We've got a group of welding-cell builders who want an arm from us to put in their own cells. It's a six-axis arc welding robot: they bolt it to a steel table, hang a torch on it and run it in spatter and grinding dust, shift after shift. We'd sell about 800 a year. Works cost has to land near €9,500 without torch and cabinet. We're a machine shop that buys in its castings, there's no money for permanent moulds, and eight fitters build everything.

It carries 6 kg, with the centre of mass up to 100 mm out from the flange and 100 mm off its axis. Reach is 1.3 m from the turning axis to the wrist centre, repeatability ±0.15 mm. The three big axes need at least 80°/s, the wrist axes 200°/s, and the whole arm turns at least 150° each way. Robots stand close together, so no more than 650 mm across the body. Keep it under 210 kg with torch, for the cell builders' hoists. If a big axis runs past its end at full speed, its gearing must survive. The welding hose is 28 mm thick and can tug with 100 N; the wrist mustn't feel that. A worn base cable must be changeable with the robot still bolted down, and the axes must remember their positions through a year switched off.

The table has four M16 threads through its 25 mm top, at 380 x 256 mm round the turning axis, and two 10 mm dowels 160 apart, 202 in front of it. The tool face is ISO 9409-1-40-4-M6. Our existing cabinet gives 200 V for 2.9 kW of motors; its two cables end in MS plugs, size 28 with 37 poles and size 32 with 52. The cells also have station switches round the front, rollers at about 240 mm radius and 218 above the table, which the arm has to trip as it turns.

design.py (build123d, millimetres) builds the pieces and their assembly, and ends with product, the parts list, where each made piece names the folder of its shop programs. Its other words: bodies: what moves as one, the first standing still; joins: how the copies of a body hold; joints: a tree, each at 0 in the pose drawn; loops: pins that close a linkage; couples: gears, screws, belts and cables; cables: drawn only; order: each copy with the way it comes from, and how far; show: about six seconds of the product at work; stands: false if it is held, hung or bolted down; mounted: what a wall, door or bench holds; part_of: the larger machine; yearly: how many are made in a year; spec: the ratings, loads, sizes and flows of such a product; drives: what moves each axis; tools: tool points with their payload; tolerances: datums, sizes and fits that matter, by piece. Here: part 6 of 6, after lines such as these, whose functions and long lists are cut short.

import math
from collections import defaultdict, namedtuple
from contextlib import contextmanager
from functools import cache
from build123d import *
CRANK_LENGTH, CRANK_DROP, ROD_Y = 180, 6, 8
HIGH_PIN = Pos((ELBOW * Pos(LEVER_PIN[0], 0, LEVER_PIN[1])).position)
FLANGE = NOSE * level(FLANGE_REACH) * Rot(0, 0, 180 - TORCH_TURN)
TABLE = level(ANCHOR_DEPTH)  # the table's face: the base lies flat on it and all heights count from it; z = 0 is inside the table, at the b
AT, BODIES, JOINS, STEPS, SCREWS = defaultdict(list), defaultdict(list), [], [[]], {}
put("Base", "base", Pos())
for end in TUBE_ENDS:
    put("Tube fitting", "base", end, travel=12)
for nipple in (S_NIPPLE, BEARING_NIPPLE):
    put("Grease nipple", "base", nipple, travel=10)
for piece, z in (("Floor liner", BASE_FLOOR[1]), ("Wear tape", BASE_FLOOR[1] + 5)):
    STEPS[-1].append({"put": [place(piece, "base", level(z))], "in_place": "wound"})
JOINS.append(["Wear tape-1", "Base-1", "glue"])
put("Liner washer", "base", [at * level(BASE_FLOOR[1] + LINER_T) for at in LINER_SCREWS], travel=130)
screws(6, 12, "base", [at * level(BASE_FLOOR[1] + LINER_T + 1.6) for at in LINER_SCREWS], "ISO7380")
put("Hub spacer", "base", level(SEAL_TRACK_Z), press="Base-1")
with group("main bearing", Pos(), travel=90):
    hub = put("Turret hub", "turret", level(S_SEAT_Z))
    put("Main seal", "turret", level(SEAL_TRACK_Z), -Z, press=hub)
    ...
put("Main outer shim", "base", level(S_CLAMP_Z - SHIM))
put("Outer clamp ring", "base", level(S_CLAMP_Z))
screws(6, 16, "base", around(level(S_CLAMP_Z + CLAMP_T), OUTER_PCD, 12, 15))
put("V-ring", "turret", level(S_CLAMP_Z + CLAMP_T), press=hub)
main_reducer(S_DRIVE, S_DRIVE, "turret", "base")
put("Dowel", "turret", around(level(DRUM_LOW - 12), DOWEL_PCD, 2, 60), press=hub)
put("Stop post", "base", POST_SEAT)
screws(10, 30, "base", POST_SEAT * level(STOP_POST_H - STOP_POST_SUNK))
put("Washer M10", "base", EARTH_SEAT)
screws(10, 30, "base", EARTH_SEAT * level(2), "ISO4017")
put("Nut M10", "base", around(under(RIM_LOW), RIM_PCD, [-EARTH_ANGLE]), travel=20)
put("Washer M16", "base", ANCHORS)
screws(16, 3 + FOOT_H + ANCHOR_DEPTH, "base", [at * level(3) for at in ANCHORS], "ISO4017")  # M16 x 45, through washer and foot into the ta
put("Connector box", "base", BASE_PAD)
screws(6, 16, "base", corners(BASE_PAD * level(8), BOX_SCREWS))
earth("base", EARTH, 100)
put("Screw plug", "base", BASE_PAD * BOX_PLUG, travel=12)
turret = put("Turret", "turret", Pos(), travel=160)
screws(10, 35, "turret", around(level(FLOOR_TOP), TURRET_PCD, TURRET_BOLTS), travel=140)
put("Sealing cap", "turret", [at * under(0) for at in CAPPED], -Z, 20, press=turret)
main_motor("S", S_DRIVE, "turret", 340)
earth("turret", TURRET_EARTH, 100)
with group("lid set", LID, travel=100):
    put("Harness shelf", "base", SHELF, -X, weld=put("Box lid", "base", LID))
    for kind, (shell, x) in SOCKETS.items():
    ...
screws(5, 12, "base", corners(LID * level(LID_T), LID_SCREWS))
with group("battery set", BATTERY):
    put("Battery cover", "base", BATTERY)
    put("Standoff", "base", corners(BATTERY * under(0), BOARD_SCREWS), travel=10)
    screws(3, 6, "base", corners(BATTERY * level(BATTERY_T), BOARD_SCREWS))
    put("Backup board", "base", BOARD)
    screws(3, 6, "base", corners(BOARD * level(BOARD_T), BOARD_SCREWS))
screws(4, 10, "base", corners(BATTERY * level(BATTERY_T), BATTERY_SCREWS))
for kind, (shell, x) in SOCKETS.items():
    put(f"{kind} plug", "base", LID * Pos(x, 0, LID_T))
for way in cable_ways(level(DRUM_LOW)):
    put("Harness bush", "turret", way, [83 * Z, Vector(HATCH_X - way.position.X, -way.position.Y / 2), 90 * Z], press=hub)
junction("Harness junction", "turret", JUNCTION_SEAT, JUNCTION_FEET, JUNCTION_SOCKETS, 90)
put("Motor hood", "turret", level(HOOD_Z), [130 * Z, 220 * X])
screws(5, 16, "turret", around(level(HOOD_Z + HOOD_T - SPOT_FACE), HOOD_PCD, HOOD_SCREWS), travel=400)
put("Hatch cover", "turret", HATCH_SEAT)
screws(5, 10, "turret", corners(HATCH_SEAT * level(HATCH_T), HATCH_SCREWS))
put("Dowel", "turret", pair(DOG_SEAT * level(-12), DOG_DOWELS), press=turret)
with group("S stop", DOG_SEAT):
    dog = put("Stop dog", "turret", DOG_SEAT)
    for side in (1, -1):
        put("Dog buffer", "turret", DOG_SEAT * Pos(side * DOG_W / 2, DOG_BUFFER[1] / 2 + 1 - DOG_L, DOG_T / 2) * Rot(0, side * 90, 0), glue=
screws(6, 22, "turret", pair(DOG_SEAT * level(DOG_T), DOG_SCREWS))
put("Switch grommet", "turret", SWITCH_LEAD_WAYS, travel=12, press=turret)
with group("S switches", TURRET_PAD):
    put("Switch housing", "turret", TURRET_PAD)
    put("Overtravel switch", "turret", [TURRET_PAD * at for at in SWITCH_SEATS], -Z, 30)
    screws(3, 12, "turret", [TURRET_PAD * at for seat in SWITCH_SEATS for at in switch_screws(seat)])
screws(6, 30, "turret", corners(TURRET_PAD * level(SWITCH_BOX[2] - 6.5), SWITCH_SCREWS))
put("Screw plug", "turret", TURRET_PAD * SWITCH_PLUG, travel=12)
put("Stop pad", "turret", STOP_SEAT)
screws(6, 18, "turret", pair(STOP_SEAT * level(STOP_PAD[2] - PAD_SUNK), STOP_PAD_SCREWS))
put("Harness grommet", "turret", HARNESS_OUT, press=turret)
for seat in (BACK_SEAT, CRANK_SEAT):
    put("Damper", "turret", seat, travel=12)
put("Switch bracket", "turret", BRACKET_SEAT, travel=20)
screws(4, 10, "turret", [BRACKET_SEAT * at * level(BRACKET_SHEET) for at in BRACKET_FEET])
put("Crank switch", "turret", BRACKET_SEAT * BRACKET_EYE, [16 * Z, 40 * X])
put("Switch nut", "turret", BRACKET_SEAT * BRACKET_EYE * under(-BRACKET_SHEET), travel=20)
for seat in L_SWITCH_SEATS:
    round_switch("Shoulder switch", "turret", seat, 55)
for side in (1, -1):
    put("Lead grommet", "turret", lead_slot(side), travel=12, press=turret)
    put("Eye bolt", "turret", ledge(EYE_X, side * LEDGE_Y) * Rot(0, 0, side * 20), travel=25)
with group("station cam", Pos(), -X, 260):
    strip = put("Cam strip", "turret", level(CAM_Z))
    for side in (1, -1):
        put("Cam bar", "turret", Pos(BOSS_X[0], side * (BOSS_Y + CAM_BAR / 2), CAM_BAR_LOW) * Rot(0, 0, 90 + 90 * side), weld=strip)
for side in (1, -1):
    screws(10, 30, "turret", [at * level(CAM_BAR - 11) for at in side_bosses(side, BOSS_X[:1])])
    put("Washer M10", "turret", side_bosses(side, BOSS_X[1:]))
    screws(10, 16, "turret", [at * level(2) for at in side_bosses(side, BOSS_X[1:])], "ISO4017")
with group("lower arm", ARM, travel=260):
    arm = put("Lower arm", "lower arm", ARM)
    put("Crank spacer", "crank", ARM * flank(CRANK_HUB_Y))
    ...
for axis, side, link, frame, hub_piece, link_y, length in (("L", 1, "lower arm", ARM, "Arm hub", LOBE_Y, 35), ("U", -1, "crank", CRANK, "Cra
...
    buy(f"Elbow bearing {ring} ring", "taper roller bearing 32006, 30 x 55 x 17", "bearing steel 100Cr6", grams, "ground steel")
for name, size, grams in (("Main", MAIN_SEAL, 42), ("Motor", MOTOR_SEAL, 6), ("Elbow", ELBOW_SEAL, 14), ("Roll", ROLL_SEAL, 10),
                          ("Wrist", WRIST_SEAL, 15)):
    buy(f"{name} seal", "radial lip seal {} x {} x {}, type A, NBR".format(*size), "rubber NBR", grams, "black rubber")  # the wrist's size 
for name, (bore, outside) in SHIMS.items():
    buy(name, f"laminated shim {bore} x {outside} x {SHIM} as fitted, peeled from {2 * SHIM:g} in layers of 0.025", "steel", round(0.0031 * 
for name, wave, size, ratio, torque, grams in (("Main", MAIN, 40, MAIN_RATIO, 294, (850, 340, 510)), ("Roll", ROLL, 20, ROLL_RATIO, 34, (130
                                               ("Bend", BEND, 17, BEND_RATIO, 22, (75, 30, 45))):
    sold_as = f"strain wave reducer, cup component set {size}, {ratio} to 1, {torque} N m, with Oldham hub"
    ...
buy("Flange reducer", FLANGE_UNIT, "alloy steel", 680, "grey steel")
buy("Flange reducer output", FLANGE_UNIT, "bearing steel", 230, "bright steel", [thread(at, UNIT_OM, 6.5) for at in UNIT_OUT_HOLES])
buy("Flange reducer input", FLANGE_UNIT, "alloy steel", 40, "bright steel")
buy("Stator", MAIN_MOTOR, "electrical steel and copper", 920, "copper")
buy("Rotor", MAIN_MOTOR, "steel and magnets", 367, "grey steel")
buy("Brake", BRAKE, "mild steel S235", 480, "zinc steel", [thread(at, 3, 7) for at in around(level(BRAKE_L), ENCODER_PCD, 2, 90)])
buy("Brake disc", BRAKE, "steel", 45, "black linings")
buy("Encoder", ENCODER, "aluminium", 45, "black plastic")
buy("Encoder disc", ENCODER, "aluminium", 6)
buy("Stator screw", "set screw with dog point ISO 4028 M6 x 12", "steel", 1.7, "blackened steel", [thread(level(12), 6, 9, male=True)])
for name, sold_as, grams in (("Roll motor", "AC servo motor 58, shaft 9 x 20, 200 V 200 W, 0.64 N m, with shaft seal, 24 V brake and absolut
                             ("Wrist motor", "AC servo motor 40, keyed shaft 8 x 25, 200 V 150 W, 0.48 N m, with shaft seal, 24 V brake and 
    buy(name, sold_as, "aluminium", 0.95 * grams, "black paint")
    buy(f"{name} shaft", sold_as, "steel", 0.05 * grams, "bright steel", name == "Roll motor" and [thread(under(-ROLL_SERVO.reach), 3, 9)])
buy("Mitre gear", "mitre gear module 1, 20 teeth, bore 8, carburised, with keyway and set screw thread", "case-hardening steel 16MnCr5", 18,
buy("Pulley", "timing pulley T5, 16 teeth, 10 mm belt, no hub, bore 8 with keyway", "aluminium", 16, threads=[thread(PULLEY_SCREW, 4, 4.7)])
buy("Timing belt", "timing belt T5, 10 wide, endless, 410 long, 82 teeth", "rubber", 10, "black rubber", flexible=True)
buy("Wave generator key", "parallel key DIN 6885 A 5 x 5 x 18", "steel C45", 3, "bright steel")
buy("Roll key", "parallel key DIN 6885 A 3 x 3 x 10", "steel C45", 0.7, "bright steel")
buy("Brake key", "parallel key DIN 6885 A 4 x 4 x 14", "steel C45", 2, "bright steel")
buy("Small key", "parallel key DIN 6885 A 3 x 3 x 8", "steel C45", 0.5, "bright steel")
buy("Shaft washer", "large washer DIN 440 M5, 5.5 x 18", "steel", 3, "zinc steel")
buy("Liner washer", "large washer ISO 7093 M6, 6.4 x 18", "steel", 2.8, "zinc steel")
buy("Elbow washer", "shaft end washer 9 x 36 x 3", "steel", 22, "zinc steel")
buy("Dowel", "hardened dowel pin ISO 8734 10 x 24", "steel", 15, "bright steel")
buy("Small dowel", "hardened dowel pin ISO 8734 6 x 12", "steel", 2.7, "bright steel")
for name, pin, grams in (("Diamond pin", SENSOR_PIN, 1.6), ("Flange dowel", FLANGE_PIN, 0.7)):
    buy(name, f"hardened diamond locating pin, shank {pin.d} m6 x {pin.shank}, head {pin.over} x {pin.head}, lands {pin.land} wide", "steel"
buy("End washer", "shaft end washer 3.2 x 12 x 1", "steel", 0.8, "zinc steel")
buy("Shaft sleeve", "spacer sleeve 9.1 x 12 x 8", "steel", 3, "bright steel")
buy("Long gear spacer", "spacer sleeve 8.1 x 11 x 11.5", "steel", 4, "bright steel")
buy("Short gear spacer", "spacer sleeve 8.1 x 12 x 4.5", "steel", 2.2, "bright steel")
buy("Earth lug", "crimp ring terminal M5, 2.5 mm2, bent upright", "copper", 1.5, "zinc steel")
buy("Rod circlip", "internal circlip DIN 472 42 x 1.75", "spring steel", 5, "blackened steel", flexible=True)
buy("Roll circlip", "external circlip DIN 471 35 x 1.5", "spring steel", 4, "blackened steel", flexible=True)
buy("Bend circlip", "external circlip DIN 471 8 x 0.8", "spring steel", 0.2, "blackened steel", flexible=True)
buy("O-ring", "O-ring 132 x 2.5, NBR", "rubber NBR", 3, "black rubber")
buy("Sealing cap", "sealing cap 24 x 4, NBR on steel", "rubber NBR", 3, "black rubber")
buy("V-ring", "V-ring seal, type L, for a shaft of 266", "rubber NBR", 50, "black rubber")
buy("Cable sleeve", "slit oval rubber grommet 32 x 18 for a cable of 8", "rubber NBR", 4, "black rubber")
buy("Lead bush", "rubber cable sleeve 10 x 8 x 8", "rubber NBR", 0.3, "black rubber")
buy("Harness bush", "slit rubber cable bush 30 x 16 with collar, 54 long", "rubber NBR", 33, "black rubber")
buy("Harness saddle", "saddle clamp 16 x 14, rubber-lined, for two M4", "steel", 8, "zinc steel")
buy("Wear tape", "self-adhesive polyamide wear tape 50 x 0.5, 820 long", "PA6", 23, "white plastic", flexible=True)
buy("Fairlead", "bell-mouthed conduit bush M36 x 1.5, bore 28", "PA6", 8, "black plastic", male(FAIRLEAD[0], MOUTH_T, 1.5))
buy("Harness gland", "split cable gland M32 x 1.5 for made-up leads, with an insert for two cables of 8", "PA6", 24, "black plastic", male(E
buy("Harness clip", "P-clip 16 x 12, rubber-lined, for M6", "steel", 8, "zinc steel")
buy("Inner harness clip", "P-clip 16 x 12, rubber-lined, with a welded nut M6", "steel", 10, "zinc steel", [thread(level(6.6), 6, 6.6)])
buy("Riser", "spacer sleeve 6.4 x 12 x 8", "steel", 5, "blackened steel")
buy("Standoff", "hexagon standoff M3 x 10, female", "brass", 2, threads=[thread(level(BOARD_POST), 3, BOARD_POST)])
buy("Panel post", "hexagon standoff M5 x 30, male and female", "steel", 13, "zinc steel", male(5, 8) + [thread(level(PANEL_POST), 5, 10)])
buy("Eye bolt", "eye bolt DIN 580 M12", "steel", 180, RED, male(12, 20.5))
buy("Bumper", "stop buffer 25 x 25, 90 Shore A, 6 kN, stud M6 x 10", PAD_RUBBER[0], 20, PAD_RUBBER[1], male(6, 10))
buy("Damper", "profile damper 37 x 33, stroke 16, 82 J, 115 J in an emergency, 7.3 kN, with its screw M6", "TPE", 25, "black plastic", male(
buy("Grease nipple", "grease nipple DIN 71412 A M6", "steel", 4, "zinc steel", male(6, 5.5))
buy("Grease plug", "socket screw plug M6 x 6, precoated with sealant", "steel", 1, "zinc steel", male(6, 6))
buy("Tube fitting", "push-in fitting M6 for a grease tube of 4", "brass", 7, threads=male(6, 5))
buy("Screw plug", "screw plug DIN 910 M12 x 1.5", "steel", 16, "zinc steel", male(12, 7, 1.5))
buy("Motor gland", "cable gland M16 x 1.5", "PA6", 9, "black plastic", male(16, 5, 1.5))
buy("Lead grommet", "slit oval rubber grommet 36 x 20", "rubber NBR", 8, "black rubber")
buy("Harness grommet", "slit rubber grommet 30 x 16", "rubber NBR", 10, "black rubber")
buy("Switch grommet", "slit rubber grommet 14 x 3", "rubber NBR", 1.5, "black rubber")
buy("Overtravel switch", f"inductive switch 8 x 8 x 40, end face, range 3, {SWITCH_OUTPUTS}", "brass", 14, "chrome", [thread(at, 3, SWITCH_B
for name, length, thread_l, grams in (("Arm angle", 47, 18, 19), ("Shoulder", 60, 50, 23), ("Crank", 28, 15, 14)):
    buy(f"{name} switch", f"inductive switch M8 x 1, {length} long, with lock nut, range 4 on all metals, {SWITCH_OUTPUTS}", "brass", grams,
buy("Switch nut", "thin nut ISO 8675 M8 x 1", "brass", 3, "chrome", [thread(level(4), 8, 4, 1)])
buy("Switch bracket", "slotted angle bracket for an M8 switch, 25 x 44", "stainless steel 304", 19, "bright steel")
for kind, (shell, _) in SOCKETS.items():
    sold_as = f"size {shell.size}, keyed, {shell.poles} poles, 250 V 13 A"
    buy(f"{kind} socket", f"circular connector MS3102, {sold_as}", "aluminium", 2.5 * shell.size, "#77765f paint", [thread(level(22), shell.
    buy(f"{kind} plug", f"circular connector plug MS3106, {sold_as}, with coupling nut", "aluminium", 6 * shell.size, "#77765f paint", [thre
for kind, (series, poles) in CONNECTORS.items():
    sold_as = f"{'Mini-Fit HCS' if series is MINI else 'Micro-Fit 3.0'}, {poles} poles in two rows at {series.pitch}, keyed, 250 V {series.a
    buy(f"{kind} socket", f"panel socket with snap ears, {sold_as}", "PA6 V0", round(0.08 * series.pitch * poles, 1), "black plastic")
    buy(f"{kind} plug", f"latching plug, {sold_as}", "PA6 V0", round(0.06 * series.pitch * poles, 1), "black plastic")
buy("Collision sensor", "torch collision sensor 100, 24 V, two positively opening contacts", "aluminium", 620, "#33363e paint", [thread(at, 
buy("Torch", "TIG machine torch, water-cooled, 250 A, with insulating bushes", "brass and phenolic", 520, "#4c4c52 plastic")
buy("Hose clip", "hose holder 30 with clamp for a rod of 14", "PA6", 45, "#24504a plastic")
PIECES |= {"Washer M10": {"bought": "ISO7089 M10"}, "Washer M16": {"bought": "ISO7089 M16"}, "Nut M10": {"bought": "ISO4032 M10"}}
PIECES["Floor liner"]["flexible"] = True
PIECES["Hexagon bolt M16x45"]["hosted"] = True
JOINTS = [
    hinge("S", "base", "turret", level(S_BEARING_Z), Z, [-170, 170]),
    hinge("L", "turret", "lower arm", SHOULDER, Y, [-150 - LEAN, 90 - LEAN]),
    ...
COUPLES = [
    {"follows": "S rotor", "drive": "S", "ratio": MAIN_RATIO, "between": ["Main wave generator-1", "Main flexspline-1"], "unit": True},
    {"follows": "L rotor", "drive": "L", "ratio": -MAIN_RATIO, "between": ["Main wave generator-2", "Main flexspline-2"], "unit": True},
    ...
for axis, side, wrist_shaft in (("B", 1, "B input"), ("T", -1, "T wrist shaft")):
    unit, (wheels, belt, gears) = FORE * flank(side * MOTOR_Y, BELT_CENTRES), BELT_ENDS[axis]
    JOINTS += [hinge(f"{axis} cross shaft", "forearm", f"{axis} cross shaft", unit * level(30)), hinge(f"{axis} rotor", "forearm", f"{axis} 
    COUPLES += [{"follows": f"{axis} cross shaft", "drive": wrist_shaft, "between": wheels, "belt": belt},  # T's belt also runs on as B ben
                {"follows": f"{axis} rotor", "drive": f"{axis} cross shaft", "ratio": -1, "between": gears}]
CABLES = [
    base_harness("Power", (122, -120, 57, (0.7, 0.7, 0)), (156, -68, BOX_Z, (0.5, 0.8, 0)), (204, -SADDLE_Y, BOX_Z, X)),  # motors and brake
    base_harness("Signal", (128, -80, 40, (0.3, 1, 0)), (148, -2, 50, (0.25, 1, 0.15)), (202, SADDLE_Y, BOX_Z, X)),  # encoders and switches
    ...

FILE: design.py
product = {
    "name": "Six-axis arc welding robot",
    "yearly": 800,
    "pieces": PIECES,
    "bodies": dict(BODIES),
    "joins": JOINS,
    "tolerances": {"together": [["Stop dog", "Turret"]]},  # both dowels take the blow: their holes are reamed with the dog screwed on, and the dog's then opened to a slip fit
    "joints": JOINTS,
    "loops": [{"between": ["link rod", "elbow"], "at": list((TABLE * HIGH_PIN * Pos(0, ROD_Y)).position), "axis": [0, 1, 0]}],
    "couples": COUPLES,
    "drives": [  # within the reducer's rating, and the motor's torque times the ratio at 70 per cent; with their gears and belts B has 64 per cent (24 N m), T 54 (13 N m)
        {"joint": "S", "by": ["Stator-1", "Rotor-1"], "rated": 290, "peak": 640, "speed": 110, "brake": True},
        {"joint": "L", "by": ["Stator-2", "Rotor-2"], "rated": 290, "peak": 640, "speed": 90, "brake": True},
        {"joint": "U", "by": ["Stator-3", "Rotor-3"], "rated": 290, "peak": 640, "speed": 110, "brake": True, "with": "L"},
        {"joint": "R", "by": ["Roll motor-1", "Roll motor shaft-1"], "rated": 34, "peak": 74, "speed": 240, "brake": True},
        {"joint": "B", "by": ["Wrist motor-1", "Wrist motor shaft-1"], "rated": 17, "peak": 43, "speed": 240, "brake": True},
        {"joint": "T", "by": ["Wrist motor-2", "Wrist motor shaft-2"], "rated": 10, "peak": 28, "speed": 400, "brake": True, "with": "B"},
    ],
    "tools": [{"on": "Tool flange-1", "at": list((TABLE * FLANGE).position), "payload_kg": 6}],
    "cables": CABLES,
    "order": STEPS[0],
    "show": [
        {"move": {"S": 35, "L": -62, "U": 70, "B": -14}, "seconds": 1.4},
        {"move": {"S": 15, "L": -78, "U": 62, "R": 25, "B": 18, "T": 45}, "seconds": 1.0},
        {"move": {"S": -25, "R": -25, "T": -45}, "seconds": 1.8, "steady": True},
        {"move": {"S": -45, "L": -45, "U": 48, "R": 0, "B": 45, "T": 165}, "seconds": 1.1},
        {"move": {"S": 0, "L": 0, "U": 0, "B": 0, "T": 0}, "seconds": 1.2},
    ],
    "stands": False,
    "mounted": ["Base-1"],
    "part_of": "welding cell",
    "spec": {"grams": 185000, "volts": 200, "watts": 2900},
}
